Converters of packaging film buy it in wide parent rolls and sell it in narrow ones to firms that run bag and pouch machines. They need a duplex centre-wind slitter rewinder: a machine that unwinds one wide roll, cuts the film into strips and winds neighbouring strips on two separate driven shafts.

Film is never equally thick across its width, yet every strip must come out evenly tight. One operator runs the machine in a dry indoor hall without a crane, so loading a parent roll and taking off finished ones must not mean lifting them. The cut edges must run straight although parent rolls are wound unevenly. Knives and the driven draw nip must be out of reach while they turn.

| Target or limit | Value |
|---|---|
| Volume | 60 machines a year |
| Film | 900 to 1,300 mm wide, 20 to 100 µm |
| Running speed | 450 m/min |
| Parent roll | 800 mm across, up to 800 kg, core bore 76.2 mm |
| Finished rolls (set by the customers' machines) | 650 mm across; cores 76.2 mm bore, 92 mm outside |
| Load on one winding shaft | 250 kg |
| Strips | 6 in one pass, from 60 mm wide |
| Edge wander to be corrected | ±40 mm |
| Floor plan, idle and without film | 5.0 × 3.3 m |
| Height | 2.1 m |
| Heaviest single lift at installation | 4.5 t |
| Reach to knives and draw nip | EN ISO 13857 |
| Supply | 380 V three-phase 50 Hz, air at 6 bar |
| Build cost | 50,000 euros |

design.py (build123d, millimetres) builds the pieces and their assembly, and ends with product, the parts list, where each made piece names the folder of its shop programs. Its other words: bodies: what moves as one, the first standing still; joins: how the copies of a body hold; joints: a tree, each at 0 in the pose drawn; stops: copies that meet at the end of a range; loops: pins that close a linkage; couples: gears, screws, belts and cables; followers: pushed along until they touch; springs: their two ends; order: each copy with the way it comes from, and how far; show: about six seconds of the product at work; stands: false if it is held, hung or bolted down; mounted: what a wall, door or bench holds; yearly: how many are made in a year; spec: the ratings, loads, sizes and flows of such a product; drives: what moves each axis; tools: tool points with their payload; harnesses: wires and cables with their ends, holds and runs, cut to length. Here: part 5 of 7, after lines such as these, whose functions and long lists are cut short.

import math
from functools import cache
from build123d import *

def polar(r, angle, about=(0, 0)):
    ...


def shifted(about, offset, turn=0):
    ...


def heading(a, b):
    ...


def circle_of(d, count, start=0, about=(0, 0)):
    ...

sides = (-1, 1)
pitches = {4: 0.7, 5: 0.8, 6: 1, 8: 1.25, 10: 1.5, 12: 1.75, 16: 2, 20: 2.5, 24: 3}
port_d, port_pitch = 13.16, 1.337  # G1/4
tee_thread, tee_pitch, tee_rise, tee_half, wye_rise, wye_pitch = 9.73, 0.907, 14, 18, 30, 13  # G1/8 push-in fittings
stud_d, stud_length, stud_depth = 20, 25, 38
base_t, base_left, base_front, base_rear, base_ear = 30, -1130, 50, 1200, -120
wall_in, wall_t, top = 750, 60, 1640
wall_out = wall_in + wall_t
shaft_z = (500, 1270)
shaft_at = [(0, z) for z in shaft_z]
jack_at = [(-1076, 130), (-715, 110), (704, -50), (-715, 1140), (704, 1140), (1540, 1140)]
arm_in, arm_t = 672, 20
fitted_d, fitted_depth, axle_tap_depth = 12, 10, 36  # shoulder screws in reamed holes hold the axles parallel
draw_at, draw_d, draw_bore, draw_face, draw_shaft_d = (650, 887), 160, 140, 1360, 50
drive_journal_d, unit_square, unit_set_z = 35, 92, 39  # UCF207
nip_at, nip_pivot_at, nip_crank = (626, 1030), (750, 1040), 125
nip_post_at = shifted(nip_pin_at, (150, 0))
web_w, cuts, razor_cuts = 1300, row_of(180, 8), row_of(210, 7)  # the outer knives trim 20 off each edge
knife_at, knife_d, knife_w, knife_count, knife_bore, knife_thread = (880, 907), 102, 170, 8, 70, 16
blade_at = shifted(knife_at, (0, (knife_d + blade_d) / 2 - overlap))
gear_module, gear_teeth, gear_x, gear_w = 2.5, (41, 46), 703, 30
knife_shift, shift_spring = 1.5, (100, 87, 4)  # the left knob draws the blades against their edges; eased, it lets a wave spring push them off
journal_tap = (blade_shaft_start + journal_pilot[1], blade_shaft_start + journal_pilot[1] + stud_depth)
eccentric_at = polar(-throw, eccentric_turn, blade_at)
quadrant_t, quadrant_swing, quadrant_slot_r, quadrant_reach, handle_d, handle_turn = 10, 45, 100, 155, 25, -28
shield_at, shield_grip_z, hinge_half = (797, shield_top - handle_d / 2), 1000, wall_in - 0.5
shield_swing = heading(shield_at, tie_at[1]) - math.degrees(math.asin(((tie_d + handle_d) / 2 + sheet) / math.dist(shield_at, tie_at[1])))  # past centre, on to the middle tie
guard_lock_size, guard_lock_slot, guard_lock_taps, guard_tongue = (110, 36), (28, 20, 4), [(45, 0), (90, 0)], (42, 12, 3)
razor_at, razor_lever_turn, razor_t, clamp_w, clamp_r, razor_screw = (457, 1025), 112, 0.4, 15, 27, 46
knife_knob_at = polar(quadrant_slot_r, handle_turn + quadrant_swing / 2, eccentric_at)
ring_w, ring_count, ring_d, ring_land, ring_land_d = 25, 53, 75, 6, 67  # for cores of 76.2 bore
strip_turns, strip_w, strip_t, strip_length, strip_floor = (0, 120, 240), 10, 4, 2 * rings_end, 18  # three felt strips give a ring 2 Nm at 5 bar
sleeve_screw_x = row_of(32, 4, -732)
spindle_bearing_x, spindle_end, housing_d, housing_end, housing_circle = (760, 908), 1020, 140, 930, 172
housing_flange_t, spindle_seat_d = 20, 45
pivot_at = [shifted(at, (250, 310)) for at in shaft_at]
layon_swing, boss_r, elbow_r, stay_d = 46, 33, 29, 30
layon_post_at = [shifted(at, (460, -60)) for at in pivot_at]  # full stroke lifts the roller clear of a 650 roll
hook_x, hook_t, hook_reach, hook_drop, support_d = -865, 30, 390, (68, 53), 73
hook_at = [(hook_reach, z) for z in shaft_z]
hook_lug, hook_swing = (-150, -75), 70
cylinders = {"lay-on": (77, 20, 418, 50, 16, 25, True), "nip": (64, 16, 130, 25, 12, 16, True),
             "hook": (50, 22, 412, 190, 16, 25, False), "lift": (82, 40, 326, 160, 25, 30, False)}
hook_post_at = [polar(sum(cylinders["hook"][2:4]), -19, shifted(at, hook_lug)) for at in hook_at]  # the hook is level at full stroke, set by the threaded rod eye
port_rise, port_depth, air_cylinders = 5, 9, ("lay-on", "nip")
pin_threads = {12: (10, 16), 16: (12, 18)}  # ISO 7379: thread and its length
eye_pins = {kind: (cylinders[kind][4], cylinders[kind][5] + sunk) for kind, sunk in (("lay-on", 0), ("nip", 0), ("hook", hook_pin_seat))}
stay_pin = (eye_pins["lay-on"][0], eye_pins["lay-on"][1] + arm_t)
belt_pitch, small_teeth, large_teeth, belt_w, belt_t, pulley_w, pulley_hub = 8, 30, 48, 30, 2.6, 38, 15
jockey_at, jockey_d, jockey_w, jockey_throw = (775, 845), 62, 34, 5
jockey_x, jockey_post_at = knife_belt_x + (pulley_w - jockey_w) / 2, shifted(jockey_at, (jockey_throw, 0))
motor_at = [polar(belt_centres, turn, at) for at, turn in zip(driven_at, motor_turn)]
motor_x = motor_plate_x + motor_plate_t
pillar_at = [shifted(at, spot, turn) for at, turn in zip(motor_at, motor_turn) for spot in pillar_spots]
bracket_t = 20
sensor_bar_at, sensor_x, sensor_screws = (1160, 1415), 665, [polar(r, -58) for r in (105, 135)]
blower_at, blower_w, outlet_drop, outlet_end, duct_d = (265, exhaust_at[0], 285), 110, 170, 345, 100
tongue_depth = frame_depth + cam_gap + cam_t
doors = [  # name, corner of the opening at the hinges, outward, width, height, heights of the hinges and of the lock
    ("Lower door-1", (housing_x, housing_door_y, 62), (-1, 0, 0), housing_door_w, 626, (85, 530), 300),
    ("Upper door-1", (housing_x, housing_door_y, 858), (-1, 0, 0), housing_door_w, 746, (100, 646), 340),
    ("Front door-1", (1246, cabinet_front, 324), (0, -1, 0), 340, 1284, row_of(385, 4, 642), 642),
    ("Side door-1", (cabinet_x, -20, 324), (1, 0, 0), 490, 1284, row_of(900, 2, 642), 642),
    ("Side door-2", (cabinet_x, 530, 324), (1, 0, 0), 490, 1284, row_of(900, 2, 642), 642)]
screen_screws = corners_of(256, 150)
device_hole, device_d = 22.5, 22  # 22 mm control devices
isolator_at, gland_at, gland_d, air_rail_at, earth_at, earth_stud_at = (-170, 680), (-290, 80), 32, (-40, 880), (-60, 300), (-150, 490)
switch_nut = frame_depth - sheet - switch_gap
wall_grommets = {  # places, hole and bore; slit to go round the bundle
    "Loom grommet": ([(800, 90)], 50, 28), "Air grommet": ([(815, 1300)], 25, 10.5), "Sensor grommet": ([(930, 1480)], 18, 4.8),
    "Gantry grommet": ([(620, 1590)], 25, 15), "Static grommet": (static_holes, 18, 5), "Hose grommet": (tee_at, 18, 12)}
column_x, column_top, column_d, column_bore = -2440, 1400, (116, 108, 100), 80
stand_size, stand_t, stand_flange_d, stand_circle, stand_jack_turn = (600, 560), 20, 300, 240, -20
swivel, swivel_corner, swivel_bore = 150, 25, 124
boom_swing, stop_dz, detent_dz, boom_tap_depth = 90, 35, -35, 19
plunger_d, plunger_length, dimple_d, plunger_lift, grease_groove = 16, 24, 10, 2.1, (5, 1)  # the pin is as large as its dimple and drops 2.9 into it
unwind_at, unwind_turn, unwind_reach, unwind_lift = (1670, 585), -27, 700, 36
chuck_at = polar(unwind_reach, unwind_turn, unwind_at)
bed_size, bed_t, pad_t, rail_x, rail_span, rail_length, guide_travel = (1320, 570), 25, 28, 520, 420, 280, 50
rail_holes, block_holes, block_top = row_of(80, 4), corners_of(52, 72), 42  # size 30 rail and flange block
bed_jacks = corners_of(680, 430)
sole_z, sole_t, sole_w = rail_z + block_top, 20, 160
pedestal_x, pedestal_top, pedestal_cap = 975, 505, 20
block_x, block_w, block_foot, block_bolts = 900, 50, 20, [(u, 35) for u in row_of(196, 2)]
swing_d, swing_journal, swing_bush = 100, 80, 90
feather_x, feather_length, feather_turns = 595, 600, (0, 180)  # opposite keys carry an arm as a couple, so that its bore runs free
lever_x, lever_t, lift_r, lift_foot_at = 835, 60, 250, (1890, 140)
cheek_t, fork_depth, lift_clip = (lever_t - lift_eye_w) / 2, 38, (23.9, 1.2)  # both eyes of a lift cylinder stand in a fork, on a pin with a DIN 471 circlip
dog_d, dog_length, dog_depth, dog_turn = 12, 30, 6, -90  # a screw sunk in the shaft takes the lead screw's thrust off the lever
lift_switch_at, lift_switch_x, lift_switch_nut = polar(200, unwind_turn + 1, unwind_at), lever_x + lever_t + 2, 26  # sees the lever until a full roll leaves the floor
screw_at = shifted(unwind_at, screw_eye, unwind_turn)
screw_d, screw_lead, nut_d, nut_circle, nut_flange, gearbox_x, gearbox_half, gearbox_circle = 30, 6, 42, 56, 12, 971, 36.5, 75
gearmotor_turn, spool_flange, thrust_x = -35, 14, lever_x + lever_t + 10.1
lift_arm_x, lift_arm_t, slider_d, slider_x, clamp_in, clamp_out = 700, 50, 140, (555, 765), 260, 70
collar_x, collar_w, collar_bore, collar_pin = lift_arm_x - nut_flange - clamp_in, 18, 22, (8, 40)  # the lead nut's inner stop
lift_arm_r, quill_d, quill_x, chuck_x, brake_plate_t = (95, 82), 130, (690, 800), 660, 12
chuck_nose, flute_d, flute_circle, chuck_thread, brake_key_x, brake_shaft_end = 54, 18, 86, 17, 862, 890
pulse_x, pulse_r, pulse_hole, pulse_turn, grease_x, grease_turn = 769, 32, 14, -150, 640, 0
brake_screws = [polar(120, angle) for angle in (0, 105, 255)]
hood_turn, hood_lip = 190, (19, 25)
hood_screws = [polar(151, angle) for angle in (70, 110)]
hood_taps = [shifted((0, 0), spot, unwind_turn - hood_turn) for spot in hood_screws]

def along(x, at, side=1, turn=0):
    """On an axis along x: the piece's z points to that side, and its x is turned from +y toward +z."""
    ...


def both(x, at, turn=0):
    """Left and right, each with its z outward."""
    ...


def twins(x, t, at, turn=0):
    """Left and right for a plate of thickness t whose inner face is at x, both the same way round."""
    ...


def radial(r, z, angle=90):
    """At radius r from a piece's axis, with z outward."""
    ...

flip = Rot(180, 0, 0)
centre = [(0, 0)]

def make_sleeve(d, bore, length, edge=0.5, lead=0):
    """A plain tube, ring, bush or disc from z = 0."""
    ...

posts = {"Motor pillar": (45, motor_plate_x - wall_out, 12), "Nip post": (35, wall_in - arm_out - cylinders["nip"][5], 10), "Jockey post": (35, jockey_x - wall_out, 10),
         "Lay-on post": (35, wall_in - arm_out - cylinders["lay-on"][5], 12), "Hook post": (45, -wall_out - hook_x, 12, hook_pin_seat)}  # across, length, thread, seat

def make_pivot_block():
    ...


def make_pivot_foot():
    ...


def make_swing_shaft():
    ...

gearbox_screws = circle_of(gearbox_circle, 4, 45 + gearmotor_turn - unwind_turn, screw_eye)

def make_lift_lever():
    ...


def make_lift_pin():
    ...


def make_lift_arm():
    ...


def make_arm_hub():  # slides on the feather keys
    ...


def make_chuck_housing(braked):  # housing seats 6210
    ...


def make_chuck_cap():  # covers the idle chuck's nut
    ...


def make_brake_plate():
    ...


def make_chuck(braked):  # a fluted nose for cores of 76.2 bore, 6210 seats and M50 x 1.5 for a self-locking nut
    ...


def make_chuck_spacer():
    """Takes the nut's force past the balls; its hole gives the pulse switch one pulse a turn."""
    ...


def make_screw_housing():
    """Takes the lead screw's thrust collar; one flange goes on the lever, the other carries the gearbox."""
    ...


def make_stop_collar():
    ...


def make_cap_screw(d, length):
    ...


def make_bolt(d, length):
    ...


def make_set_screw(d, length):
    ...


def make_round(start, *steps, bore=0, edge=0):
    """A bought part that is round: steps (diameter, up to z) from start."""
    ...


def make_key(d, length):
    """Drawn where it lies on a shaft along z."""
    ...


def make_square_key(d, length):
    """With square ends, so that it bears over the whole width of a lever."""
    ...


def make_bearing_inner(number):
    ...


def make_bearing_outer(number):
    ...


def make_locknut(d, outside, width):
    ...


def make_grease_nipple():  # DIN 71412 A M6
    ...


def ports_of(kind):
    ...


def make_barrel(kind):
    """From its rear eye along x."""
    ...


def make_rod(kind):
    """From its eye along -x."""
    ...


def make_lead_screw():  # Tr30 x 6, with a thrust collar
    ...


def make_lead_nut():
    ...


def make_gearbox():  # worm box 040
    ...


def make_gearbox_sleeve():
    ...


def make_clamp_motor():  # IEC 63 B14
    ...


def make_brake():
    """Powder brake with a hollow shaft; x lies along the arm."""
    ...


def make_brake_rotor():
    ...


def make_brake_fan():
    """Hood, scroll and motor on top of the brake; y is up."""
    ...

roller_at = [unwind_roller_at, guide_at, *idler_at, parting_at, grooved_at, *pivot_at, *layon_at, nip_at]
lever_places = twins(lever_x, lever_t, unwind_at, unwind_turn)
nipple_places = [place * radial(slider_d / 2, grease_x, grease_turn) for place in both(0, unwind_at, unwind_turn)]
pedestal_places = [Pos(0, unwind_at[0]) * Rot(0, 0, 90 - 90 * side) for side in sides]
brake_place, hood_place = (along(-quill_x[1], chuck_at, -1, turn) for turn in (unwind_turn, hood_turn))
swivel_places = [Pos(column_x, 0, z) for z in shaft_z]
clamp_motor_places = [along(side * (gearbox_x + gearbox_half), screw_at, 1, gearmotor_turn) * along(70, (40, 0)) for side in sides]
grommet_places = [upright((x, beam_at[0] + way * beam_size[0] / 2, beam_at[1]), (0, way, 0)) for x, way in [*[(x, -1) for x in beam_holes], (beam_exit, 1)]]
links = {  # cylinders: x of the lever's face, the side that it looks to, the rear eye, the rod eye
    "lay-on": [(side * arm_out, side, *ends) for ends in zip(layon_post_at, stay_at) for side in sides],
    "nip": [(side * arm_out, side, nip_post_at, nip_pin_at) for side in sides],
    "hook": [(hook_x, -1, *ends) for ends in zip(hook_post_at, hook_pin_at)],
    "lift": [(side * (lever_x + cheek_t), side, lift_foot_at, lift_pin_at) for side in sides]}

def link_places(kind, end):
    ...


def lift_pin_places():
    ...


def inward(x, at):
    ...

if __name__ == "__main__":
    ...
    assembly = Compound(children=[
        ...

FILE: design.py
        *[place * Pos(block_x, 0, pedestal_top) * make_pivot_foot() for place in pedestal_places],  # Pivot foot
        *[place * make_pivot_block() for place in twins(block_x, block_w, unwind_at)],  # Pivot block
        *[place * make_sleeve(swing_bush, swing_journal, block_w) for place in both(block_x, unwind_at)],  # Pivot bush
        *[place * Pos(block_x + v, u, pedestal_top + block_foot) * make_bolt(16, 40) for place in pedestal_places for u, v in block_bolts],  # Pivot bolt
        along(0, unwind_at, 1, unwind_turn) * make_swing_shaft(),  # Swing shaft-1
        *[place * make_square_key(swing_d, feather_length) for turn in feather_turns for place in both(feather_x, unwind_at, unwind_turn + turn)],  # Feather key
        *[place * make_lift_lever() for place in lever_places],  # Lift lever

        *[place * radial(swing_d / 2 - dog_depth + dog_length, lever_t / 2, dog_turn) * make_set_screw(dog_d, dog_length) for place in lever_places],  # Lift lever screw
        *[place * make_barrel("lift") for place in link_places("lift", 0)],  # Lift cylinder
        *[place * make_rod("lift") for place in link_places("lift", 1)],  # Lift rod
        *[place * make_lift_pin() for place in lift_pin_places()],  # Lift pin
        *[place * Pos(0, 0, lever_t + 0.5) * make_sleeve(30, *lift_clip, 0) for place in lift_pin_places()],  # Lift pin clip
        *[place * make_lift_arm() for place in twins(lift_arm_x, lift_arm_t, unwind_at, unwind_turn)],  # Lift arm
        *[place * make_arm_hub() for place in both(0, unwind_at, unwind_turn)],  # Lift arm hub
        *[place * make_grease_nipple() for place in (*nipple_places, *[hub * radial(swivel / 2, 0) for hub in swivel_places])],  # Grease nipple
        along(0, chuck_at, -1, pulse_turn) * make_chuck_housing(True),  # Brake chuck housing-1
        along(0, chuck_at) * make_chuck_housing(False),  # Chuck housing-1
        *[along(side * x, chuck_at, side) * make_bearing_inner(6210) for side in sides for x in (quill_x[0], quill_x[1] - 20)],  # Chuck bearing inner
        *[along(side * x, chuck_at, side) * make_bearing_outer(6210) for side in sides for x in (quill_x[0], quill_x[1] - 20)],  # Chuck bearing outer
        along(0, chuck_at, -1) * make_chuck(True),  # Brake chuck-1
        along(0, chuck_at) * make_chuck(False),  # Idle chuck-1
        *[place * make_chuck_spacer() for place in both(0, chuck_at)],  # Chuck spacer
        *[place * make_locknut(50, 70, 14) for place in both(quill_x[1], chuck_at)],  # Chuck nut
        along(quill_x[1], chuck_at) * make_chuck_cap(),  # Chuck cap-1
        brake_place * Pos(0, 0, -brake_plate_t) * make_brake_plate(),  # Brake plate-1
        brake_place * make_brake(),  # Brake-1
        along(-quill_x[1], chuck_at, -1) * make_brake_rotor(),  # Brake rotor-1
        hood_place * make_brake_fan(),  # Brake fan-1
        *[hood_place * Pos(u, v, hood_lip[0]) * flip * make_cap_screw(6, 16) for u, v in hood_screws],  # Hood screw
        *[brake_place * Pos(u, v, -brake_plate_t) * flip * make_bolt(12, 30) for u, v in brake_screws],  # Brake bolt
        *[place * make_lead_screw() for place in both(0, screw_at)],  # Lead screw
        *[place * make_stop_collar() for place in inward(collar_x, screw_at)],  # Stop collar
        *[place * radial(-collar_pin[1] / 2, collar_w / 2, 0) * make_sleeve(collar_pin[0], 0, collar_pin[1], 0.6) for place in inward(collar_x, screw_at)],  # Collar pin
        *[place * make_lead_nut() for place in both(lift_arm_x, screw_at, unwind_turn)],  # Lead nut
        *[place * make_cap_screw(6, 25) for at in circle_of(nut_circle, 4, unwind_turn, screw_at) for place in inward(lift_arm_x - nut_flange, at)],  # Lead nut screw
        *[place * make_screw_housing() for place in both(0, screw_at, gearmotor_turn)],  # Screw housing
        *[place * make_round(0, (44, 4), (32, 40), bore=25, edge=0.5) for place in both(thrust_x, screw_at)],  # Thrust bush
        *[along(side * (gearbox_x + gearbox_half), screw_at, 1, gearmotor_turn) * make_gearbox() for side in sides],  # Clamp gearbox
        *[place * make_clamp_motor() for place in clamp_motor_places],  # Clamp motor
        *[place * make_gearbox_sleeve() for place in both(gearbox_x + gearbox_half, screw_at)],  # Clamp gearbox sleeve
        *[place * make_key(18, 40) for place in both(gearbox_x + gearbox_half, screw_at)],  # Lead screw key
        *[place * make_cap_screw(6, 25) for spot in gearbox_screws for place in both(lever_x + lever_t + spool_flange, shifted(unwind_at, spot, unwind_turn))],  # Gearbox screw
        *[place * make_cap_screw(6, 25) for spot in gearbox_screws for place in inward(gearbox_x - spool_flange, shifted(unwind_at, spot, unwind_turn))],  # Gearbox screw
    ])


# The product: pieces

def one(name, k=0):
    return f"{name}-{k + 1}"


def some(name, count, k=0):
    """The k-th lot of so many copies."""
    return [one(name, k * count + i) for i in range(count)]


def kit(k, *names):
    """The k-th lot of several pieces; (name, count) where a lot has more than one copy."""
    return [copy for name in names for copy in (some(*name, k) if isinstance(name, tuple) else [one(name, k)])]


def thread(d, start, end, male=False, pitch=None):
    return {"male": male, "d": d, "pitch": pitch or pitches[d], "from": list(start), "to": list(end)}


def tapped(d, z0, z1, spots=centre, pitch=None):
    return [thread(d, (u, v, z0), (u, v, z1), False, pitch) for u, v in spots]


def stud(d, z0, z1, pitch=None):
    return [thread(d, (0, 0, z0), (0, 0, z1), True, pitch)]


def made(material, finish, *names, **more):
    return {name: {"folder": name.lower().replace(" ", "_").replace("-", ""), "material": material, "finish": finish, **more} for name in names}


def standard(what, *names, **more):
    return {name: {"bought": what, **more} for name in names}


def bought(name, what, finish, grams=None, material="steel C45", **more):
    return {name: {"bought": what, "finish": finish, "material": material, **({"grams": grams} if grams else {}), **more}}


ivory, orange, black, steel, dark, chrome = "#ecebe3 paint", "#f07f1a paint", "black paint", "steel", "blackened steel", "chrome"
s235, s355, c45, dc01, alloy = "mild steel S235", "structural steel S355", "steel C45", "steel DC01", "alloy steel 42CrMo4"
stainless, aluminium, yellow_zinc = "stainless steel 304", "aluminium 6061-T6", "#c2b27a zinc steel"
motor_name = "three-phase motor IEC 132S B5 380 V 5.5 kW 1450 rpm with encoder"
blower_name = "trim blower with motor 380 V 0.55 kW 2800 rpm"
gearmotor_name = "worm gearbox 040 15:1 with slip clutch set to 16 Nm and motor 380 V 0.18 kW"
brake_name = "magnetic powder brake 100 Nm 24 V 60 W with cooling fan"
cylinder_names = {"Lay-on": ("compact low-friction air cylinder 63 x 50, long rod, with eyes and blocking valve", "aluminium", 1400, 1000),
                  "Nip": ("compact air cylinder 50 x 25 with eyes and pilot check valve", black, 650, 200),
                  "Hook": ("hydraulic cylinder 40 x 190, 70 bar, with pilot check valve and end switch 24 V", black, 2900, 1100),
                  "Lift": ("hydraulic cylinder 70 x 160, 70 bar, with pilot check valve", black, 6200, 3300)}
neck = stud(device_d, 0, -14, 1.5)
door_kinds = ["Lower door", "Upper door", "Front door", "Side door"]


def pulley(name, teeth, bore):
    z = pulley_w + pulley_hub / 2
    return bought(name, f"timing pulley 8M 30, {teeth} teeth, keyed bore {bore}", dark, threads=[thread(8, (0, bore / 2 + 13, z), (0, bore / 2, z))])


def port_threads(kind):
    ports = ports_of(kind) * (kind in air_cylinders)
    return {"threads": [thread(tee_thread, port.position, (port * Pos(0, 0, -port_depth)).position, pitch=tee_pitch) for port in ports]} if ports else {}


def shoulder_screw(name, d, length):
    size, depth = pin_threads[d]
    return bought(name, f"shoulder screw ISO 7379 {d} x {length}", dark, threads=stud(size, 0, -depth))


pieces = {
    **made(s235, ivory, "Base plate", threads=tapped(20, base_t, 0, jack_at)),
    **made(s235, ivory, "Column flange", threads=tapped(16, stand_t, 0, circle_of(stand_circle, 4, stand_jack_turn))),
    **made(s235, ivory, "Tie tube", "Tie plug", "Lug", "Plate lug", "Motor plate", "Stand plate", "Column cap", "Swivel hub",
           "Carriage sole", "Girder", "Girder cap", "Pedestal", "Pedestal cap", "Lift lug", "Guide tongue", "Pivot foot", "Pivot block", "Brake plate", "Guide bracket",
           "Roller post", "Post head", "Post gusset"),
    **made(s235, ivory, "Left wall", threads=tapped(stud_d, 0, stud_depth, [*hook_at, *hook_post_at]) + tapped(stud_d, wall_t, wall_t - stud_depth, [nip_post_at, *layon_post_at])),
    **made(s235, ivory, "Right wall", threads=tapped(stud_d, wall_t, wall_t - stud_depth, [*pillar_at, jockey_post_at]) + tapped(stud_d, 0, stud_depth, [nip_post_at, *layon_post_at])),
    **made(s355, ivory, "Column", "Lift lever", "Lift arm", "Lift arm hub", "Chuck housing", "Brake chuck housing"),
    **made(s235, orange, "Lay-on arm", "Support hook", "Gantry bracket", "Gantry beam", "Beam cap", "Mounting plate"),
    **made(s235, ivory, "Unwind bed", threads=tapped(20, bed_t, 0, bed_jacks)),
    **made(s235, ivory, "Rail pad", "Guide stop", "Rail guard", "Switch bracket"),
    **made(s235, dark, "Nip lever", "Lay-on stay", "Knife quadrant", "Screw housing"),
    **made(s235, "zinc steel", "Actuator sole", "Actuator block", "Trim port", "Trim nozzle", "Nozzle clamp", "Razor grip"),
    **made(s235, ivory, "Exhaust pipe", "Cable post", "Cable rung", "Rung socket", "Cable rail", "Short rail"),
    **made(s355, chrome, "Draw tube", "Draw disc", "Draw shaft", "Grooved tube", "Razor bar", "Razor quadrant", "Cross bar", "Nozzle bar", "Unloading arm", "Unloading arm plate"),
    **made(s355, dark, "Eccentric"),
    **made(s235, black, "Knife handle", "Nip bar", "Hinge bar", "Tongue bracket", "Board hook"),
    **made(c45, chrome, "Swing shaft"),
    **made(c45, steel, "Blade shaft", threads=tapped(stud_d, *journal_tap)),
    **made(c45, steel, "Blade journal", threads=stud(stud_d, 0, -stud_length)),
    **made(c45, "zinc steel", "Pivot spacer", "End washer"),
    **made(c45, yellow_zinc, "Unwind axle", "Guide axle", "Wall axle", "Arm axle"),
    **made(c45, "zinc steel", *posts, "Hook stud", threads=stud(stud_d, 0, -stud_length)),
    **made(c45, steel, "Lay-on shaft", "Nip shaft", "Support spacer", "Chuck spacer",
           "End sleeve", "Drive flange", "Spindle housing", "Spindle spacer", "Knife shaft"),
    **made(c45, "#77797f phosphated steel", "Support ring", "Shaft nose", "Unloading arm tip"),
    **made(c45, steel, "Brake chuck", "Idle chuck", threads=stud(50, quill_x[1], quill_x[1] + chuck_thread, 1.5)),
    **made(c45, dark, "Blade holder", "Stop collar"),
    **made(alloy, steel, "Rewind body", "Knife gear"),
    **made(alloy, "zinc steel", "Lift pin"),
    **made("phenolic laminate", "#7a4a24 plastic", "Blade gear"),  # runs dry on the steel gear
    **made("acetal (POM)", "black plastic", "Rest collar", "Left nip block", "Right nip block"),
    **made(alloy, steel, "Spindle", threads=tapped(port_d, spindle_end, spindle_end - 16, pitch=port_pitch) + stud(60, housing_end, housing_end + 14, 2)),
    **made("sintered steel", dark, "Inner ring"),  # oil-filled
    **made("stainless spring steel 301", "polished stainless steel", "Outer ring"),
    **made("felt", "grey felt", "Friction strip"),
    **made("tool steel D2", steel, "Blade", "Knife ring"),
    **made("bronze CuSn12", "bronze", "Lower swivel bush", "Upper swivel bush"),
    **made(aluminium, "#26241f anodised aluminium", "Unwind tube", "Idler tube", "Parting tube"),
    **made(aluminium, "#f0f0ee anodised aluminium", "Pivot tube"),
    **made(aluminium, "aluminium", "Lay-on tube", "Nip tube", "End plug", "Razor holder", "Pointer clamp", "Sensor arm", "Chuck cap"),
    **made("rubber PU", "#d9544a rubber", "Lay-on cover", "Nip cover"),
    **made(dc01, ivory, "Housing wrap", "Housing side", "Cabinet front", "Cabinet side", "Cabinet back", "Cabinet roof", "Cabinet floor",
           *door_kinds, *[f"{door} frame" for door in door_kinds]),
    **made(dc01, black, "Splice board", "Blade shield", "Knife casing", "Knife apron", "Window cover"),
    **made("stainless steel 304", "stainless steel", "Control panel"),
    **standard("ISO4017 M10x30", "Foot bolt"),
    **standard("ISO4017 M12x30", "Motor bolt", "Brake bolt"),
    **standard("ISO4017 M16x40", "Column bolt", "Pivot bolt", finish=yellow_zinc),
    **standard("ISO4017 M16x65", "Wall bolt"),
    **standard("ISO4017 M16x70", "Plumbing bolt", finish=yellow_zinc),
    **standard("ISO4017 M20x70", "Jack bolt", "Bed jack bolt", finish=yellow_zinc),
    **standard("ISO4032 M8", "Earth nut"),
    **standard("ISO4032 M16", "Plumbing nut", finish=yellow_zinc),
    **standard("ISO4032 M20", "Jack nut", "Bed jack nut", finish=yellow_zinc),
    **standard("ISO4762 M4x8", "Screen screw", "Lamp screw"),
    **standard("ISO4762 M5x8", "DIN rail screw"),
    **standard("ISO4762 M5x10", "Razor screw", "Tongue screw"),
    **standard("ISO4762 M5x12", "Inverter screw", "Door lock screw"),
    **standard("ISO4762 M5x30", "Shield lock screw"),
    **standard("ISO4762 M6x12", "Guard screw", "Plate screw", "Cover screw"),
    **standard("ISO4762 M6x16", "Roll sensor screw", "Hood screw"),
    **standard("ISO4762 M6x25", "Edge sensor screw", "Lead nut screw", "Gearbox screw"),
    **standard("ISO4762 M8x16", "Earth screw"),
    **standard("ISO4762 M8x20", "Lug screw"),
    **standard("ISO4762 M8x30", "Rail screw"),
    **standard("ISO4762 M8x80", "Nip bar screw", "Nip block screw"),
    **standard("ISO4762 M10x25", "Drive flange screw", "End screw"),
    **standard("ISO4762 M10x35", "Block screw"),
    **standard("ISO4762 M10x40", "Bracket screw"),
    **standard("ISO4762 M10x40", "Bar screw", finish="zinc steel"),
    **standard("ISO4762 M10x60", "Jockey screw"),
    **standard("ISO4762 M10x80", "Axle screw"),
    **standard("ISO4762 M12x25", "Unloading arm screw"),
    **standard("ISO4762 M12x35", "Flange bearing screw"),
    **standard("ISO4762 M12x40", "Nose screw", "Spindle housing screw"),
    **standard("ISO4762 M12x55", "Actuator screw"),
    **standard("ISO7040 M12", "Actuator nut"),
    **standard("ISO4762 M16x40", "Wall screw"),
    **standard("ISO4762 M16x90", "Tie screw"),
    **standard("ISO10642 M10x30", "Handle screw"),
    **standard("ISO7380 M5x10", "Panel screw", finish="stainless steel"),
    **standard("ISO2338 4x10", "Blade pin"),
    **standard("ISO2338 8x40", "Collar pin"),
    **standard("ISO2338 12x40", "Dowel", "Bracket dowel"),
    **standard("ORING 12x2", "Shaft seal"),
    **standard("CLINCH M5", "Clinch nut"),
    **standard("ISO4026 M6x6", "Sleeve screw"),
    **standard("ISO4026 M8x6", "Insert screw"),
    **standard("ISO4026 M8x12", "Nip lever screw", "Gear screw", "Pulley screw", "Lay-on set screw"),
    **standard("ISO4026 M8x16", "Holder screw"),
    **standard("ISO4026 M8x30", "Rest screw"),
    **standard("ISO4026 M12x30", "Lift lever screw"),
    **standard("ISO4026 M16x40", "Swivel stop"),
    **standard("BEARING 6006", "Roller bearing inner", "Roller bearing outer", "Support bearing inner", "Support bearing outer"),
    **standard("BEARING 6007", "Blade bearing inner", "Blade bearing outer"),
    **standard("BEARING 6210", "Chuck bearing inner", "Chuck bearing outer"),
    **standard("BEARING 6212", "Spindle bearing inner", "Spindle bearing outer"),
    **bought("Pillar screw", "serrated flange bolt DIN 6921 M12 x 40", "zinc steel", threads=stud(12, 0, -40)),
    **bought("Pull dowel", "dowel pin with draw thread ISO 8735 12 x 60", steel),
    **bought("Circlip", "circlip DIN 471 30 x 1.5", dark, material="spring steel", flexible=True),
    **bought("Journal circlip", "circlip DIN 471 35 x 1.5", dark, material="spring steel", flexible=True),
    **bought("Eccentric circlip", "circlip DIN 472 62 x 2", dark, material="spring steel", flexible=True),
    **bought("Lift pin clip", "circlip DIN 471 25 x 1.2", dark, material="spring steel", flexible=True),
    **bought("Blade spring", "garter spring clip 55 x 4, wire 0.6, 8 N when opened to 68", steel, 8, "spring steel", flexible=True),
    **bought("Shift spring", "wave spring 87 x 100, free length 9, 400 N at 4", steel, 40, "spring steel"),
    **bought("Hose clip", "worm-drive hose clip 90-110", "zinc steel", flexible=True),
    **bought("Bladder", "air shaft bladder 10 x 8, 1325 long, with sealed ends and push-in stem, 6 bar", "black rubber", material="rubber NBR"),
    **bought("Exhaust hose", "spiral duct hose 100", "#6b6b78 rubber", material="rubber PU"),
    **bought("Trim wye", "duct Y-piece 80 / 50 / 50, 2 x 45 degrees", "zinc steel", material="galvanised steel DX51D"),
    **bought("Trim branch", "pressed duct bend 80, 90 degrees", "zinc steel", material="galvanised steel DX51D"),
    **bought("Suction hose clip", "worm-drive hose clip 50-70", "zinc steel", flexible=True),
    **bought("Left suction hose", "antistatic spiral hose 50, 980 long", "#6b6b78 rubber", material="rubber PU"),
    **bought("Right suction hose", "antistatic spiral hose 50, 450 long", "#6b6b78 rubber", material="rubber PU"),
    **bought("Grommet", "rubber grommet 20", "black rubber", material="rubber"),
    **bought("Lock grommet", "slit rubber grommet 25 x 5", "grey rubber", material="rubber EPDM"),
    **{name: bought(name, f"slit rubber grommet {d} x {bore}, {wall_t} long", "grey rubber", material="rubber EPDM")[name] for name, (_, d, bore) in wall_grommets.items()},
    **bought("Cable clip", "self-adhesive latching cable clip 5", "white plastic", material="PA6"),
    **bought("Wall bush", "bronze bush 30 x 38 x 30", "bronze", material="sintered bronze"),
    **bought("Hook bush", "bronze bush 30 x 38 x 30", "bronze", material="sintered bronze"),
    **bought("Thrust bush", "flanged bronze bush 25 x 32 x 40", "bronze", material="sintered bronze"),
    **bought("Pivot bush", "bronze bush 80 x 90 x 50", "bronze", material="sintered bronze"),
    **bought("Lead screw key", "parallel key DIN 6885 6 x 6 x 40", steel),
    **bought("Lever key", "parallel key DIN 6885 8 x 7 x 25", steel),
    **bought("Journal key", "parallel key DIN 6885 10 x 8 x 40", steel),
    **bought("Motor key", "parallel key DIN 6885 10 x 8 x 40", steel),
    **bought("Gear key", "parallel key DIN 6885 14 x 9 x 25", steel),
    **bought("Spindle key", "parallel key DIN 6885 14 x 9 x 40", steel),
    **bought("Feather key", "parallel key DIN 6885 B 28 x 16 x 600", steel),
    **bought("Chuck nut", "self-locking slotted nut GUK M50 x 1.5", steel, threads=tapped(50, 0, 14, pitch=1.5)),
    **bought("Spindle nut", "locknut KM12", steel, threads=tapped(60, 0, 11, pitch=2)),
    **bought("Knife nut", "locknut KM14", steel, threads=tapped(knife_bore, 0, 12, pitch=2)),
    **bought("Quadrant knob", "star knob 40 with stud M10 x 30", "black plastic", 50, threads=stud(10, 0, -30)),
    **bought("Clamp knob", "star knob 32 with stud M6 x 16", "black plastic", 18, threads=stud(6, 0, -16)),
    **bought("Thumb screw", "knurled thumb screw M6 x 16", dark, threads=stud(6, 0, -16)),
    **bought("Razor", "pointed slitting razor 0.4", steel, material="stainless steel 420"),
    **bought("Detent", "spring plunger M16 with thread-locking patch", dark, threads=stud(plunger_d, plunger_length, 0)),
    **bought("Detent pin", "spring plunger M16 with thread-locking patch", steel),
    **bought("Flange bearing", "flange bearing unit UCF207", "#3b5f8a paint", 1000, "cast iron"),
    **bought("Flange bearing insert", "flange bearing unit UCF207", steel, threads=[thread(8, (0, 24, unit_set_z), (0, drive_journal_d / 2, unit_set_z))]),
    **pulley("Spindle pulley", large_teeth, spindle_seat_d),
    **pulley("Draw pulley", large_teeth, drive_journal_d),
    **pulley("Motor pulley", small_teeth, 38),
    **pulley("Knife pulley", small_teeth, drive_journal_d),
    **bought("Drive belt", "timing belt 1040 8M 30", "black rubber", 175, "rubber CR"),
    **bought("Knife belt", "timing belt 784 8M 30", "black rubber", 130, "rubber CR"),
    **bought("Jockey", "eccentric belt tensioner pulley 62 x 34, sealed", steel),
    **bought("Jockey hub", "eccentric belt tensioner pulley 62 x 34, sealed", "zinc steel"),
    **bought("Grease nipple", "grease nipple DIN 71412 A M6", "zinc steel", threads=stud(6, 0, -5.5)),
    **bought("Motor", motor_name, "#5b6f86 paint", 61000, "cast iron"),
    **bought("Motor shaft", motor_name, steel),
    **bought("Rotary union", "rotary air union G1/4", "aluminium", 250, aluminium),
    **bought("Rotary union rotor", "rotary air union G1/4", steel, 70, threads=stud(port_d, 0, -12, port_pitch)),
    **{name: piece for kind, (what, finish, case, rod) in cylinder_names.items()
       for name, piece in {**bought(f"{kind} cylinder", what, finish, case, **port_threads(kind.lower())), **bought(f"{kind} rod", what, chrome, rod)}.items()},
    **bought("Port tee", "push-in tee fitting G1/8 for two hoses 6", "black plastic", 14, "PBT-GF30", threads=stud(tee_thread, 0, -6, tee_pitch)),
    **bought("Port wye", "push-in Y fitting G1/8 for two hoses 6", "black plastic", 16, "PBT-GF30", threads=stud(tee_thread, 0, -6, tee_pitch)),
    **shoulder_screw("Lay-on pin", *eye_pins["lay-on"]),
    **shoulder_screw("Stay pin", *stay_pin),
    **shoulder_screw("Nip pin", *eye_pins["nip"]),
    **shoulder_screw("Hook pin", *eye_pins["hook"]),
    **shoulder_screw("Wall axle screw", fitted_d, wall_t + fitted_depth),
    **shoulder_screw("Shield pin", fitted_d, wall_t + fitted_depth),
    **shoulder_screw("Arm screw", fitted_d, arm_t + fitted_depth),
    **shoulder_screw("Guide axle screw", fitted_d, bracket_t + fitted_depth),
    **bought("Blower", blower_name, "#9aa5b5 paint", 11000, "aluminium A356"),
    **bought("Blower motor", blower_name, "#c5c7d0 paint", 6500, "aluminium A356"),
    **bought("Blower wheel", blower_name, "aluminium", 2500, "aluminium A356"),
    **bought("Power pack", "hydraulic power pack 380 V 0.75 kW, 6 l/min, 50 bar, with relief and three directional valves", "#dcdde2 paint", 24000),
    **bought("Static bar", "antistatic ionising bar 24 V 10 W, 1500 long", "#6d6f73 plastic", 1400, "PVC",
             threads=tapped(10, -wall_in, 30 - wall_in) + tapped(10, wall_in, wall_in - 30)),
    **bought("Roll sensor", "photoelectric roll sensor 24 V 1 W", "black plastic", 220, "PBT-GF30"),
    **bought("Edge sensor", "web edge and line sensor 24 V 2 W", black, 300, aluminium, threads=tapped(6, 0, -12, sensor_screws)),
    **bought("Laser pointer", "line laser module 24 V 1 mW", black, 8, aluminium),
    **bought("Lamp", "sealed batten lamp 230 V 36 W", "#8d9096 plastic", 1500, "PC"),
    **bought("Lamp diffuser", "sealed batten lamp 230 V 36 W", "#c4cbe6 plastic", 500, "PC"),
    **bought("Rail", "linear guide size 30, rail 280 with flange block", steel),
    **bought("Rail block", "linear guide size 30, rail 280 with flange block", steel, 1100, threads=tapped(10, block_top, block_top - 18, block_holes)),
    **bought("Lead screw", "lead screw Tr30 x 6 with flange nut", steel),
    **bought("Lead nut", "lead screw Tr30 x 6 with flange nut", "bronze", material="bronze CuSn12"),
    **bought("Clamp gearbox", gearmotor_name, "#b4b8c0 paint", 1900, "aluminium A380",
             threads=[hole for side in sides for hole in tapped(6, side * gearbox_half, side * (gearbox_half - 16), circle_of(gearbox_circle, 4, 45))]),
    **bought("Clamp motor", gearmotor_name, "#12408f paint", 4300, "aluminium A380"),
    **bought("Clamp gearbox sleeve", gearmotor_name, steel),
    **bought("Brake", brake_name, "#aab3bd paint", 32000, "aluminium A356", threads=tapped(12, 0, 22, brake_screws) + tapped(6, hood_lip[1], hood_lip[1] + 14, hood_taps)),
    **bought("Brake rotor", brake_name, steel),
    **bought("Brake fan", brake_name, black, 3000),
    **bought("Guide actuator", "web guide linear actuator 24 V 120 W, 3000 N, stroke 100, with ball eyes", black, 5000, aluminium),
    **bought("Guide actuator rod", "web guide linear actuator 24 V 120 W, 3000 N, stroke 100, with ball eyes", chrome, 750),
    **bought("Hinge pin", "weld-on hinge 12 x 64", ivory, material=s235),
    **bought("Hinge socket", "weld-on hinge 12 x 64", ivory, material=s235),
    **bought("Shield handle", "weld-on bow handle 10 x 120", black, material=s235),
    **bought("Guard lock", "guard locking switch, spring to lock, 24 V 5 W to release, two outputs, holds 1300 N", "#c8303c plastic", 300, "PBT-GF30", threads=tapped(5, 0, 14, guard_lock_taps)),
    **bought("Guard tongue", "straight steel tongue for a guard locking switch", steel, material=s235),
    **{name: piece for door in door_kinds for name, piece in bought(f"{door} seal", "self-adhesive EPDM foam strip 12 x 6", "black rubber", material="foam").items()},
    **bought("Lock", "quarter-turn cabinet lock", chrome, material="zinc", threads=stud(device_d, 0, -20, 1.5)),
    **bought("Lock spindle", "quarter-turn cabinet lock", chrome, material="zinc", threads=tapped(5, 1.8 - tongue_depth, -12)),
    **bought("Lock tongue", "cam 45 for a quarter-turn lock", "zinc steel"),
    **bought("Lock nut", "panel nut M22 x 1.5", "zinc steel", threads=tapped(device_d, 0, 5, pitch=1.5)),
    **bought("Device nut", "panel nut M22 x 1.5", "zinc steel", threads=tapped(device_d, 0, 5, pitch=1.5)),
    **bought("Touchscreen", "touchscreen 10 inch 24 V 12 W", "#3d465e plastic", 900, "PC-ABS", threads=tapped(4, 0, 7, screen_screws)),
    **bought("Touchscreen glass", "touchscreen 10 inch 24 V 12 W", "#b9c9df plastic", 110, "PC"),
    **bought("Start button", "push button 22 mm green, 24 V", "#1fa584 plastic", 45, "PA6", threads=neck),
    **bought("Stop button", "push button 22 mm red, 24 V", "#c8303c plastic", 45, "PA6", threads=neck),
    **bought("Jog button", "push button 22 mm black, 24 V", "black plastic", 45, "PA6", threads=neck),
    **bought("Emergency stop", "emergency stop button 22 mm, two NC contacts, 24 V", "#d8402f plastic", 70, "PA6", threads=neck),
    **bought("Selector switch", "selector switch 22 mm, 24 V", "black plastic", 50, "PA6", threads=neck),
    **bought("Hand valve", "panel hand valve 5/2, 8 bar", "#3f62d0 plastic", 90, "PA6", threads=neck),
    **bought("Shaft valve", "panel hand valve 3/2, normally closed, 8 bar", "#3f62d0 plastic", 90, "PA6", threads=neck),
    **bought("Regulator", "panel air regulator 0-6 bar", "aluminium", 110, aluminium, threads=neck),
    **bought("Gauge", "panel pressure gauge 50, 0-10 bar", "white plastic", 90, "ABS", threads=neck),
    **bought("Inverter", "vector inverter 380 V 5.5 kW with safe torque off, built-in braking chopper and resistor", "dark grey plastic", 3900, "PC-ABS"),
    **bought("DIN rail", "DIN rail 35 x 7.5, 300 long", "zinc steel"),
    **bought("Controller", "PLC, 48 points, 24 V 25 W", "light grey plastic", 700, "PC-ABS"),
    **bought("Analogue module", "analogue output module 8 x 0-10 V, 24 V", "light grey plastic", 200, "PC-ABS"),
    **bought("Safety relay", "modular safety relay 24 V, 68 terminals, for two stop buttons and six guards, with feedback loop, three guard lock outputs, instant and delayed contacts 6 A",
             "yellow plastic", 600, "PC-ABS"),
    **bought("Standstill monitor", "safe standstill monitor 24 V for three encoders and a pulse switch", "yellow plastic", 150, "PC-ABS"),
    **bought("Power comb", "insulated plug-in comb busbar, three-pole, 12 pins, 400 V 63 A", "light grey plastic", 110, "PC-ABS"),
    **bought("Control comb", "insulated plug-in comb busbar, one-pole, 4 pins, 63 A", "light grey plastic", 18, "PC-ABS"),
    **bought("Power supply", "power supply 230 V to 24 V 360 W", "aluminium", 800, aluminium),
    **bought("Circuit breaker", "circuit breaker, three-pole, 400 V 16 A", "white plastic", 330, "PA6"),
    **bought("Contactor", "contactor 400 V 38 A, coil 24 V", "light grey plastic", 450, "PA6"),
    **bought("Small breaker", "circuit breaker, three-pole, 400 V 6 A", "white plastic", 330, "PA6"),
    **bought("Sensor breaker", "circuit breaker, one-pole, 24 V DC 2 A", "white plastic", 110, "PA6"),
    **bought("Safety breaker", "circuit breaker, one-pole, 24 V DC 2 A", "white plastic", 110, "PA6"),
    **bought("Control breaker", "circuit breaker, one-pole, 24 V DC 4 A", "white plastic", 110, "PA6"),
    **bought("Guide breaker", "circuit breaker, one-pole, 24 V DC 6 A", "white plastic", 110, "PA6"),
    **bought("Earth terminal", "five earth terminals 10 mm2, screw, bonded by their rail", "#9bbf3a plastic", 180, "PA6"),
    **bought("Motor starter", "reversing motor starter with overload trip 400 V 2.4 A, control 24 V, with twin supply terminals", "light grey plastic", 210, "PA6"),
    **bought("Guide driver", "web guide controller 24 V 6 A", "dark grey plastic", 250, "PC-ABS"),
    **bought("Terminal strip", "strip of four-deck spring terminals 500 V, with earth terminals and bridges", "grey plastic", 900, "PA6"),
    **bought("Air manifold", "air manifold, one inlet 8 and five outlets 6, for DIN rail", "aluminium", 250, aluminium),
    **bought("Balance manifold", "air manifold, one inlet 6 and two outlets 6, for DIN rail", "aluminium", 70, aluminium),
    **bought("Proportional valve", "proportional air regulator 0-5 bar, 0-10 V, 24 V 3 W, for DIN rail", "light grey plastic", 350, aluminium),
    **bought("Duct", "slotted wiring duct 60 x 80 with lid, self-adhesive, 320 long", "grey plastic", material="PVC"),
    **bought("Riser duct", "slotted wiring duct 60 x 80 with lid, self-adhesive, 810 long", "grey plastic", material="PVC"),
    **bought("Isolator", "main switch, three-pole, 400 V 63 A, with twin outgoing, neutral and earth terminals", "dark grey plastic", 300, "PA6", threads=stud(device_d, 0, 14, 1.5)),
    **bought("Isolator handle", "lockable rotary handle 66", "#d8402f plastic", 70, "PA6", threads=tapped(device_d, 0, 13, pitch=1.5)),
    **bought("Mains gland", "cable gland M32", "grey plastic", material="PA6", threads=stud(gland_d, 0, -11, 1.5)),
    **bought("Gland nut", "gland nut M32 x 1.5", "grey plastic", material="PA6", threads=tapped(gland_d, 0, 6, pitch=1.5)),
    **bought("Earth stud", "weld-on earth stud M8 with flange", "copper", material=s235, threads=stud(8, 2, 16)),
    **bought("Filter fan", "snap-in filter fan 323, 230 V 95 W, 700 m3/h", "light grey plastic", 4300, "ABS"),
    **bought("Outlet filter", "snap-in outlet filter 323", "light grey plastic", 700, "ABS"),
    **bought("Air unit", "air filter-regulator G1/4, 10 bar, with gauge and dump valve 24 V 3 W", "aluminium", 900, aluminium,
             threads=[*neck, thread(port_d, (-75, 0, 28), (-62, 0, 28), pitch=port_pitch)]),
    **bought("Unwind station", "control station 24 V: emergency stop with two NC contacts and three spring-return selectors", "yellow plastic", 450, "PC", threads=neck),
    **bought("Switch nut", "locknut M12 x 1", chrome, material="brass C360", threads=tapped(12, 0, 4, pitch=1)),
    **bought("Neck nut", "panel nut M22 x 1.5", "zinc steel", threads=tapped(device_d, 0, 5, pitch=1.5)),
    **bought("Door switch", "inductive safety interlock switch M12, two outputs, 24 V 1 W", chrome, 40, "brass C360", threads=stud(12, 0, switch_nut, 1)),
    **bought("Lift switch", "inductive proximity switch M12, 24 V 1 W", chrome, 40, "brass C360", threads=stud(12, 0, lift_switch_nut, 1)),
    **bought("Pulse switch", "inductive proximity switch M12, 24 V 1 W", chrome, 40, "brass C360", threads=stud(12, 0, quill_d / 2 - pulse_r, 1)),
    **bought("Brake driver", "powder brake driver 24 V 3 A", "dark grey plastic", 400, "PC-ABS")}

# The product: bodies, joints, joins and drives, module by module

X, Y, Z = [1, 0, 0], [0, 1, 0], [0, 0, 1]
stations, hands = ("lower", "upper"), ("left", "right")
bodies, joints, joins, stops, loops, couples, followers, drives = {"frame": ["Base plate-1"]}, [], [], [], [], [], [], []


def against(way):
    return [-v for v in way]


def z_of(place):
    return [round(v, 6) for v in Plane(place).z_dir]


def joint(name, kind, on, copies, at, axis=X, **more):
    """A body and the joint that carries it, both of that name."""
    bodies[name] = bodies.get(name, []) + copies
    joints.append({"name": name, "type": kind, "on": on, "moves": name, "at": list(at), "axis": list(axis), **more})


def join(how, firsts, seconds):
    """Joins each of the firsts to its share of the seconds."""
    joins.extend([copy, seconds[k * len(seconds) // len(firsts)], how] for k, copy in enumerate(firsts))


def cylinder(piece, k, name, on, moves, pins=None):
    x, side, foot, pin = links[piece.lower()][k]
    _, _, closed, stroke, _, width, _ = cylinders[piece.lower()]
    x, spare = x + side * width / 2, closed - math.dist(foot, pin)
    joint(f"{name} cylinder", "hinge", on, [one(f"{piece} cylinder", k)], (x, *foot))
    joint(f"{name} rod", "slide", f"{name} cylinder", [one(f"{piece} rod", k)], (x, *pin), (0, *polar(1, heading(foot, pin))), range=[round(spare, 1), round(spare + stroke, 1)])
    loops.append({"between": [f"{name} rod", moves], "at": [x, *pin], "axis": X})
    for body, copy in zip((on, moves), pins or some(f"{piece} pin", 2, k)):
        bodies[body].append(copy)


# A cylinder's brake is its check or blocking valve, and a chuck arm's its self-locking screw
# Screws and studs in pieces that turn, and the swivel stops, go in with thread locker

# Rewind shafts, lay-on frames, support hooks and unloading arms
# The rings slip on the body and the felt strips rise in their slots: all are listed with the shaft
for k, station in enumerate(stations):
    joint(f"{station} shaft", "hinge", "frame", kit(k, "Rewind body", ("Inner ring", ring_count), ("Outer ring", ring_count),
          ("Friction strip", len(strip_turns)), ("Bladder", len(strip_turns)), "Shaft seal", "End sleeve", ("Sleeve screw", len(sleeve_screw_x)), "Support spacer",
          ("Support bearing inner", 2), "Shaft nose", "Nose screw", "Drive flange", ("Drive flange screw", 6), "Spindle", ("Spindle bearing inner", 2), "Spindle spacer",
          "Spindle nut", "Spindle key", "Spindle pulley", "Pulley screw", "Rotary union rotor"), (wall_out, *shaft_at[k]))
    joint(f"{station} support ring", "hinge", f"{station} shaft", kit(k, "Support ring", ("Support bearing outer", 2)), (hook_x, *shaft_at[k]))
    join("press", kit(k, "Drive flange", ("Bladder", len(strip_turns))), kit(k, "Rewind body"))
    join("snap", some("Outer ring", ring_count, k), some("Inner ring", ring_count, k))
    join("press", some("Support bearing outer", 2, k), kit(k, "Support ring"))
    join("press", some("Spindle bearing outer", 2, k), kit(k, "Spindle housing"))
    join("press", some("Support bearing inner", 2, k), kit(k, "Rewind body"))
    join("press", some("Spindle bearing inner", 2, k), kit(k, "Spindle"))
    joint(f"{station} lay-on", "hinge", "frame", kit(k, "Lay-on shaft", ("Lay-on arm", 2), "Lay-on stay", ("Lever key", 2), ("Lay-on set screw", 2), ("Pivot spacer", 2),
          ("Arm axle", 2), ("Arm screw", 4)), (0, *pivot_at[k]), against(X), range=[-0.5, layon_swing])
    for n, hand in enumerate(hands, 2 * k):
        cylinder("Lay-on", n, f"{station} {hand} lay-on", "frame", f"{station} lay-on", kit(n, "Lay-on pin", "Stay pin"))
    bodies[f"{station} right lay-on cylinder"] += some("Port tee", 2, k)
    joint(f"{station} hook", "hinge", "frame", kit(k, "Support hook", "Hook bush"), (hook_x + hook_t / 2, *hook_at[k]), against(X), range=[hook_drop[k] - hook_swing, hook_drop[k]])
    cylinder("Hook", k, f"{station} hook", "frame", f"{station} hook")
    join("press", kit(k, "Hook bush"), kit(k, "Support hook"))
    drives += [{"joint": f"{station} lay-on", "by": kit(2 * k, "Lay-on cylinder", "Lay-on rod"), "rated": 175, "peak": 175, "speed": 20, "brake": True},  # from both cylinders
               {"joint": f"{station} hook", "by": kit(k, "Hook cylinder", "Hook rod"), "rated": 750, "peak": 750, "speed": 30, "brake": True}]
    swivel_bush = one(f"{station.title()} swivel bush")
    joint(f"{station} unloading arm", "hinge", "frame", [swivel_bush, one("Grease nipple", 2 + k), *kit(k, "Swivel hub", "Swivel stop", "Detent", "Unloading arm plate", "Unloading arm", "Unloading arm tip",
          ("Unloading arm screw", 4))], (column_x, 0, shaft_z[k]), against(Z), range=[0, boom_swing], holds_by=[one("Detent pin", k), "Column-1"])
    joint(f"{station} detent", "slide", f"{station} unloading arm", kit(k, "Detent pin"), (column_x, swivel_bore / 2, shaft_z[k] + detent_dz), Y, range=[-0.1, 3.5])
    followers.append({"joint": f"{station} detent", "between": [one("Detent pin", k), "Column-1"], "toward": -1})
    stops += [{"joint": f"{station} unloading arm", "at": end, "between": [one("Swivel stop", k), "Column-1"]} for end in (0, boom_swing)]
    join("glue", [swivel_bush], kit(k, "Swivel hub"))  # retaining compound
    join("press", kit(k, "Unloading arm tip"), kit(k, "Unloading arm"))
    join("weld", kit(k, "Unloading arm"), kit(k, "Unloading arm plate"))
join("weld", ["Column-1"], ["Column flange-1"])
join("press", ["Column cap-1"], ["Column-1"])

# Draw roller, nip and knives
joint("draw roller", "hinge", "frame", [*kit(0, "Draw tube", ("Draw disc", 2), "Draw shaft", ("Flange bearing insert", 2), ("Insert screw", 2), ("Draw pulley", 2), ("Journal key", 2)),
      "Pulley screw-3", "Pulley screw-7"], (0, *draw_at))
join("weld", some("Draw disc", 2) * 2, kit(0, "Draw tube", "Draw shaft"))
joint("nip", "hinge", "frame", [*kit(0, "Nip shaft", ("Nip lever", 2), ("Nip lever screw", 2)), *kit(2, ("Lever key", 2), ("Pivot spacer", 2)), *kit(4, "Arm axle", ("Arm screw", 2))],
      (0, *nip_pivot_at), range=[-9, 1.1])
joint("lower knives", "hinge", "frame", [*kit(0, "Knife shaft", ("Knife ring", knife_count), "Knife nut", "Knife gear",
      "Gear key", "Gear screw", "Knife pulley"), *kit(1, ("Flange bearing insert", 2), ("Insert screw", 2)), "Journal key-3", "Pulley screw-8"], (0, *knife_at))
joint("knife clamp", "screw", "frame", ["Quadrant knob-1"], (-wall_in, *knife_knob_at), pitch=pitches[10], range=[0, 14 * 360], comes_out=True)
joint("knife lift", "turn-slide", "frame", kit(0, ("Eccentric", 2), ("Knife quadrant", 2), ("Blade bearing outer", 2), ("Eccentric circlip", 4), "Knife handle", ("Handle screw", 2)),
      (0, *eccentric_at), range={"turn": [0, quadrant_swing], "slide": [0, knife_shift]}, after={"knife clamp": 360}, holds_by=["Quadrant knob-1", "Knife quadrant-1"])
shield_open = round(shield_swing, 1)
joint("blade shield", "hinge", "frame", [*kit(0, "Blade shield", "Hinge bar", ("Shield pin", 2), "Shield handle", "Tongue bracket"), "Guard tongue-3"], (0, *shield_at),
      range=[0, shield_open], holds_by="hand")
stops += [{"joint": "blade shield", "at": end, "between": ["Blade shield-1", rest]} for end, rest in ((0, "Knife casing-1"), (shield_open, "Tie tube-2"))]
springs = [{"copy": "Shift spring-1", "from": ["frame", [-wall_in - shift_spring[2], *eccentric_at]], "to": ["knife lift", [-wall_in, *eccentric_at]]}]
joint("upper knives", "hinge", "knife lift", [*kit(0, "Blade shaft", "Blade journal", *[(name, len(cuts)) for name in ("Blade holder", "Blade", "Blade spring", "Blade pin", "Holder screw")], "Blade gear",
      "Rest collar", "Rest screw", ("Blade bearing inner", 2), ("Journal circlip", 2)), "Gear key-2", "Gear screw-2"], (0, *blade_at))
joint("razor bar", "hinge", "frame", [*kit(0, "Razor bar", "Razor quadrant", "Razor grip", *[(name, len(razor_cuts)) for name in ("Razor holder", "Razor", "Razor screw", "Clamp knob")]), "Handle screw-3"],
      (0, *razor_at), against(X), range=[0, quadrant_swing], holds_by=["Quadrant knob-3", "Razor quadrant-1"])
joint("jockey", "hinge", "frame", ["Jockey-1"], (jockey_x, *jockey_at))
stops += [{"joint": name, "at": end, "between": pair} for end in (0, quadrant_swing)
          for name, pair in (("knife lift.turn", ["Knife quadrant-2", "Quadrant knob-2"]), ("razor bar", ["Razor quadrant-1", "Quadrant knob-3"]))]
stops += [{"joint": "knife lift.slide", "at": k * knife_shift, "between": [one("Knife quadrant", k), wall]} for k, wall in enumerate(kit(0, "Left wall", "Right wall"))]
join("press", some("Blade pin", len(cuts)), some("Blade holder", len(cuts)))
join("weld", [*some("Knife quadrant", 2), "Razor quadrant-1"], [*some("Eccentric", 2), "Razor bar-1"])
join("snap", some("Eccentric circlip", 4), some("Eccentric", 2))
join("press", some("Blade bearing inner", 2), kit(0, "Blade journal", "Blade shaft"))
join("snap", some("Journal circlip", 2), kit(0, "Blade journal", "Blade shaft"))
join("weld", kit(0, "Hinge bar", "Shield handle", "Tongue bracket"), ["Blade shield-1"])
join("weld", some("Guard tongue", 3), kit(0, ("Side door", 2), "Tongue bracket"))  # so that they can't be taken off to cheat the locks
join("clamp", some("Blade spring", len(cuts)), some("Blade holder", len(cuts)))

couples += [{"follows": "lower knives", "drive": "draw roller", "between": ["Knife pulley-1", "Draw pulley-2"], "belt": "Knife belt-1"},
            {"follows": "jockey", "drive": "draw roller", "between": ["Jockey-1", "Draw pulley-2"], "belt": "Knife belt-1", "crossed": True},
            {"follows": "upper knives", "drive": "lower knives", "ratio": -gear_teeth[0] / gear_teeth[1], "between": ["Blade gear-1", "Knife gear-1"]}]
drives.append({"joint": "nip", "by": kit(0, "Nip cylinder", "Nip rod"), "rated": 260, "peak": 290, "speed": 20, "brake": True})  # from both cylinders

# Motors: 36 Nm through 30 : 48; the rewind motors run to 100 Hz, the main motor to 55 Hz
for k, (name, wheel, rpm) in enumerate((("lower shaft", "Spindle pulley-1", 1820), ("upper shaft", "Spindle pulley-2", 1820), ("draw roller", "Draw pulley-1", 995))):
    joint(f"{name} motor", "hinge", "frame", [*kit(k, "Motor shaft", "Motor key", "Motor pulley"), one("Pulley screw", 3 + k)], (motor_x, *motor_at[k]))
    couples.append({"follows": f"{name} motor", "drive": name, "between": [one("Motor pulley", k), wheel], "belt": one("Drive belt", k)})
    drives.append({"joint": name, "by": kit(k, "Motor", "Motor shaft"), "rated": 56, "peak": 84, "speed": 6 * rpm, "brake": False})

# Unwind
joint("web guide", "slide", "frame", [*kit(0, "Girder", "Guide actuator rod", "Switch bracket", "Lift switch", "Unwind axle", ("Rail block", 4), ("Block screw", 16), ("Pivot bolt", 4), ("Lift lug", 4),
      *[(name, 2) for name in ("Carriage sole", "Girder cap", "Pedestal", "Pedestal cap", "Guide tongue", "Pivot foot", "Pivot block", "Pivot bush", "Roller post", "Post head", "Post gusset")]),
      *kit(1, "Actuator screw", "Actuator nut"), *some("Wall axle screw", 2, 4), "Switch nut-4"], (0, unwind_at[0], sole_z), range=[-guide_travel, guide_travel])
stops += [{"joint": "web guide", "at": -side * guide_travel, "between": kit(k, "Carriage sole", "Guide stop")} for k, side in enumerate(sides)]
joint("unwind lift", "hinge", "web guide", kit(0, "Swing shaft", ("Gearbox screw", 16), ("Feather key", 4),
      *[(name, 2) for name in ("Lift lever", "Lift lever screw", "Screw housing", "Thrust bush", "Clamp gearbox", "Clamp motor")]), (0, *unwind_at), range=[-1, unwind_lift])
chucks, quills = kit(0, "Brake chuck", "Idle chuck"), kit(0, "Brake chuck housing", "Chuck housing")
for k, (hand, side) in enumerate(zip(hands, sides)):
    cylinder("Nip", k, f"{hand} nip", "frame", "nip")
    cylinder("Lift", k, f"{hand} lift", "web guide", "unwind lift")
    joint(f"{hand} chuck arm", "slide", "unwind lift", [quills[k], *kit(k, "Lift arm", "Lift arm hub", "Grease nipple", ("Chuck bearing outer", 2), "Lead nut"), *some("Lead nut screw", 8)[k::2]],
          (side * lift_arm_x, *unwind_at), (-side, 0, 0), range=[-clamp_out, clamp_in])
    joint(f"{hand} lead screw", "hinge", "unwind lift", kit(k, "Lead screw", "Lead screw key", "Clamp gearbox sleeve", "Stop collar", "Collar pin"), (side * gearbox_x, *screw_at), (side, 0, 0))
    joint(f"{hand} chuck", "hinge", f"{hand} chuck arm", [chucks[k], *kit(k, ("Chuck bearing inner", 2), "Chuck spacer", "Chuck nut")], (side * lift_arm_x, *chuck_at))
    couples.append({"follows": f"{hand} lead screw", "drive": f"{hand} chuck arm", "ratio": 360 / screw_lead, "between": kit(k, "Lead screw", "Lead nut"), "unit": True})
    stops += [{"joint": f"{hand} chuck arm", "at": -clamp_out, "between": kit(k, "Lift arm hub", "Lift lever")},
              {"joint": f"{hand} chuck arm", "at": clamp_in, "between": kit(k, "Lead nut", "Stop collar")}]
    drives.append({"joint": f"{hand} chuck arm", "by": kit(k, "Clamp motor", "Clamp gearbox sleeve"), "rated": 4000, "peak": 6000, "speed": 9, "brake": True})
    join("weld", [one("Lift arm hub", k), quills[k]], kit(k, "Lift arm"))
    join("press", kit(k, "Collar pin"), kit(k, "Stop collar"))
    join("weld", kit(k, "Pedestal cap", "Pivot block"), kit(k, "Pedestal", "Pivot foot"))
    join("weld", kit(k, "Carriage sole", "Girder cap", "Pedestal", "Guide tongue", "Post gusset", ("Lift lug", 2)), ["Girder-1"])
    join("weld", kit(k, "Post gusset", "Post head"), kit(k, "Roller post"))
    join("press", kit(k, "Pivot bush", "Thrust bush"), kit(k, "Pivot block", "Screw housing"))
    join("press", kit(k, ("Chuck bearing outer", 2), ("Chuck bearing inner", 2)), [quills[k], chucks[k]])
bodies["right nip cylinder"] += some("Port wye", 2)
bodies["left chuck arm"] += kit(0, "Brake plate", "Brake", "Brake fan", ("Hood screw", 2), ("Brake bolt", 3))
bodies["right chuck arm"] += ["Chuck cap-1"]
join("press", ["Chuck cap-1"], ["Chuck housing-1"])
bodies["left chuck"] += ["Brake rotor-1", "Journal key-4"]
join("weld", kit(0, "Brake plate", "Switch bracket"), ["Brake chuck housing-1", "Pedestal-2"])
join("weld", some("Actuator block", 2), ["Actuator sole-1"])
join("snap", some("Lift pin clip", 4), some("Lift pin", 4))
for k, body in enumerate(("web guide", "unwind lift")):
    bodies[body] += some("Lift pin clip", 4)[k::2]
join("weld", kit(0, ("Rail pad", 4), ("Guide stop", 2), ("Rail guard", 2)), ["Unwind bed-1"])
drives += [{"joint": "web guide", "by": kit(0, "Guide actuator", "Guide actuator rod"), "rated": 3000, "peak": 4000, "speed": 20, "brake": False},
           {"joint": "unwind lift", "by": kit(0, "Lift cylinder", "Lift rod"), "rated": 8500, "peak": 8500, "speed": 3, "brake": True}]  # from both cylinders

# Free rollers
roller_names = ["top guide roller", "bottom guide roller", "lower idler", "upper idler", "parting roller", "grooved roller", "lower pivot roller", "upper pivot roller",
                "lower elbow roller", "lower lay-on roller", "upper elbow roller", "upper lay-on roller", "nip roller"]
roller_tubes = kit(0, "Unwind tube", ("Idler tube", 3), "Parting tube", "Grooved tube", ("Pivot tube", 2), ("Lay-on tube", 4), "Nip tube")
roller_axles = kit(0, "Unwind axle", "Guide axle", ("Wall axle", 4), ("Lay-on shaft", 2), ("Arm axle", 5))
roller_covers = [[]] * 8 + [[copy] for copy in kit(0, ("Lay-on cover", 4), "Nip cover")]
roller_carriers = ["web guide"] + ["frame"] * 5 + [f"{stations[k]} lay-on" for k in (0, 1, 0, 0, 1, 1)] + ["nip"]
for k, name in enumerate(roller_names):
    joint(name, "hinge", roller_carriers[k], [roller_tubes[k], *roller_covers[k], *kit(k, ("End plug", 2), ("Roller bearing outer", 2))], (0, *roller_at[k]))
    bodies[roller_carriers[k]] += kit(k, ("Roller bearing inner", 2), ("Circlip", 2))
    join("glue", some("End plug", 2, k), [roller_tubes[k]])  # retaining compound
    join("press", some("Roller bearing outer", 2, k), some("End plug", 2, k))
    join("press", [one("Roller bearing inner", 2 * k + 1)], [roller_axles[k]])
    join("snap", some("Circlip", 2, k), [roller_axles[k]])
    join("overmould", roller_covers[k], [roller_tubes[k]])

# Frame, gantry and trim extraction
joint("blower", "hinge", "frame", ["Blower wheel-1"], blower_at, against(Y))
drives.append({"joint": "blower", "by": kit(0, "Blower motor", "Blower wheel"), "rated": 1.85, "peak": 4, "speed": 16800, "brake": False})
join("weld", some("Tie plug", 6), some("Tie tube", 3))
join("press", kit(0, ("Dowel", 2), ("Pull dowel", 2)), ["Base plate-1"])
join("press", some("Bracket dowel", 4), kit(0, "Left wall", "Right wall") * 2)
join("press", [*some("Wall bush", 8)[::2], "Trim port-1"], ["Left wall-1"])
grommets = kit(0, *[(name, len(spots)) for name, (spots, _, _) in wall_grommets.items()])
join("press", [*some("Wall bush", 8)[1::2], *grommets], ["Right wall-1"])
join("weld", kit(0, ("Gantry bracket", 2), ("Beam cap", 2)), ["Gantry beam-1"])
join("glue", ["Lamp diffuser-1"], ["Lamp-1"])  # one sealed unit as bought
join("snap", some("Grommet", len(grommet_places)), ["Gantry beam-1"])
join("weld", some("Board hook", 2), ["Splice board-1"])
join("rests", some("Board hook", 2) * 2, some("Cross bar", 2, 1))
join("glue", some("Laser pointer", len(cuts)), some("Pointer clamp", len(cuts)))
join("weld", some("Nozzle clamp", 2), some("Trim nozzle", 2))
join("glue", kit(0, "Trim wye", "Blower"), ["Trim branch-1"])  # duct sealant
suction_hoses = kit(0, "Left suction hose", "Right suction hose")
for k, hose in enumerate(suction_hoses):
    join("clamp", ["Trim wye-1", *kit(k, "Trim nozzle", ("Suction hose clip", 2))], [hose])
join("clamp", kit(0, "Blower", "Exhaust pipe", ("Hose clip", 2)), ["Exhaust hose-1"])

# Keys
join("press", some("Lever key", 6), kit(0, ("Lay-on shaft", 2), "Nip shaft"))
join("press", [*some("Gear key", 2), *some("Journal key", 2, 1)], kit(0, "Knife shaft", "Blade shaft", "Knife shaft", "Brake chuck"))
join("press", some("Journal key", 2), ["Draw shaft-1"])
join("press", some("Feather key", 4), ["Swing shaft-1"])
join("press", kit(0, ("Spindle key", 2), ("Motor key", 3), ("Lead screw key", 2)), kit(0, ("Spindle", 2), ("Motor shaft", 3), ("Lead screw", 2)))

# Housings and doors
door_names = ["lower housing door", "upper housing door", "cabinet door", "front drive door", "rear drive door"]
door_panels = ["Housing side-1"] * 2 + ["Cabinet front-1"] + ["Cabinet side-1"] * 2
door_frames, door_seals = ([door[0].replace("-", f" {part}-") for door in doors] for part in ("frame", "seal"))
door_hinges = [range(start := sum(len(d[5]) for d in doors[:k]), start + len(door[5])) for k, door in enumerate(doors)]
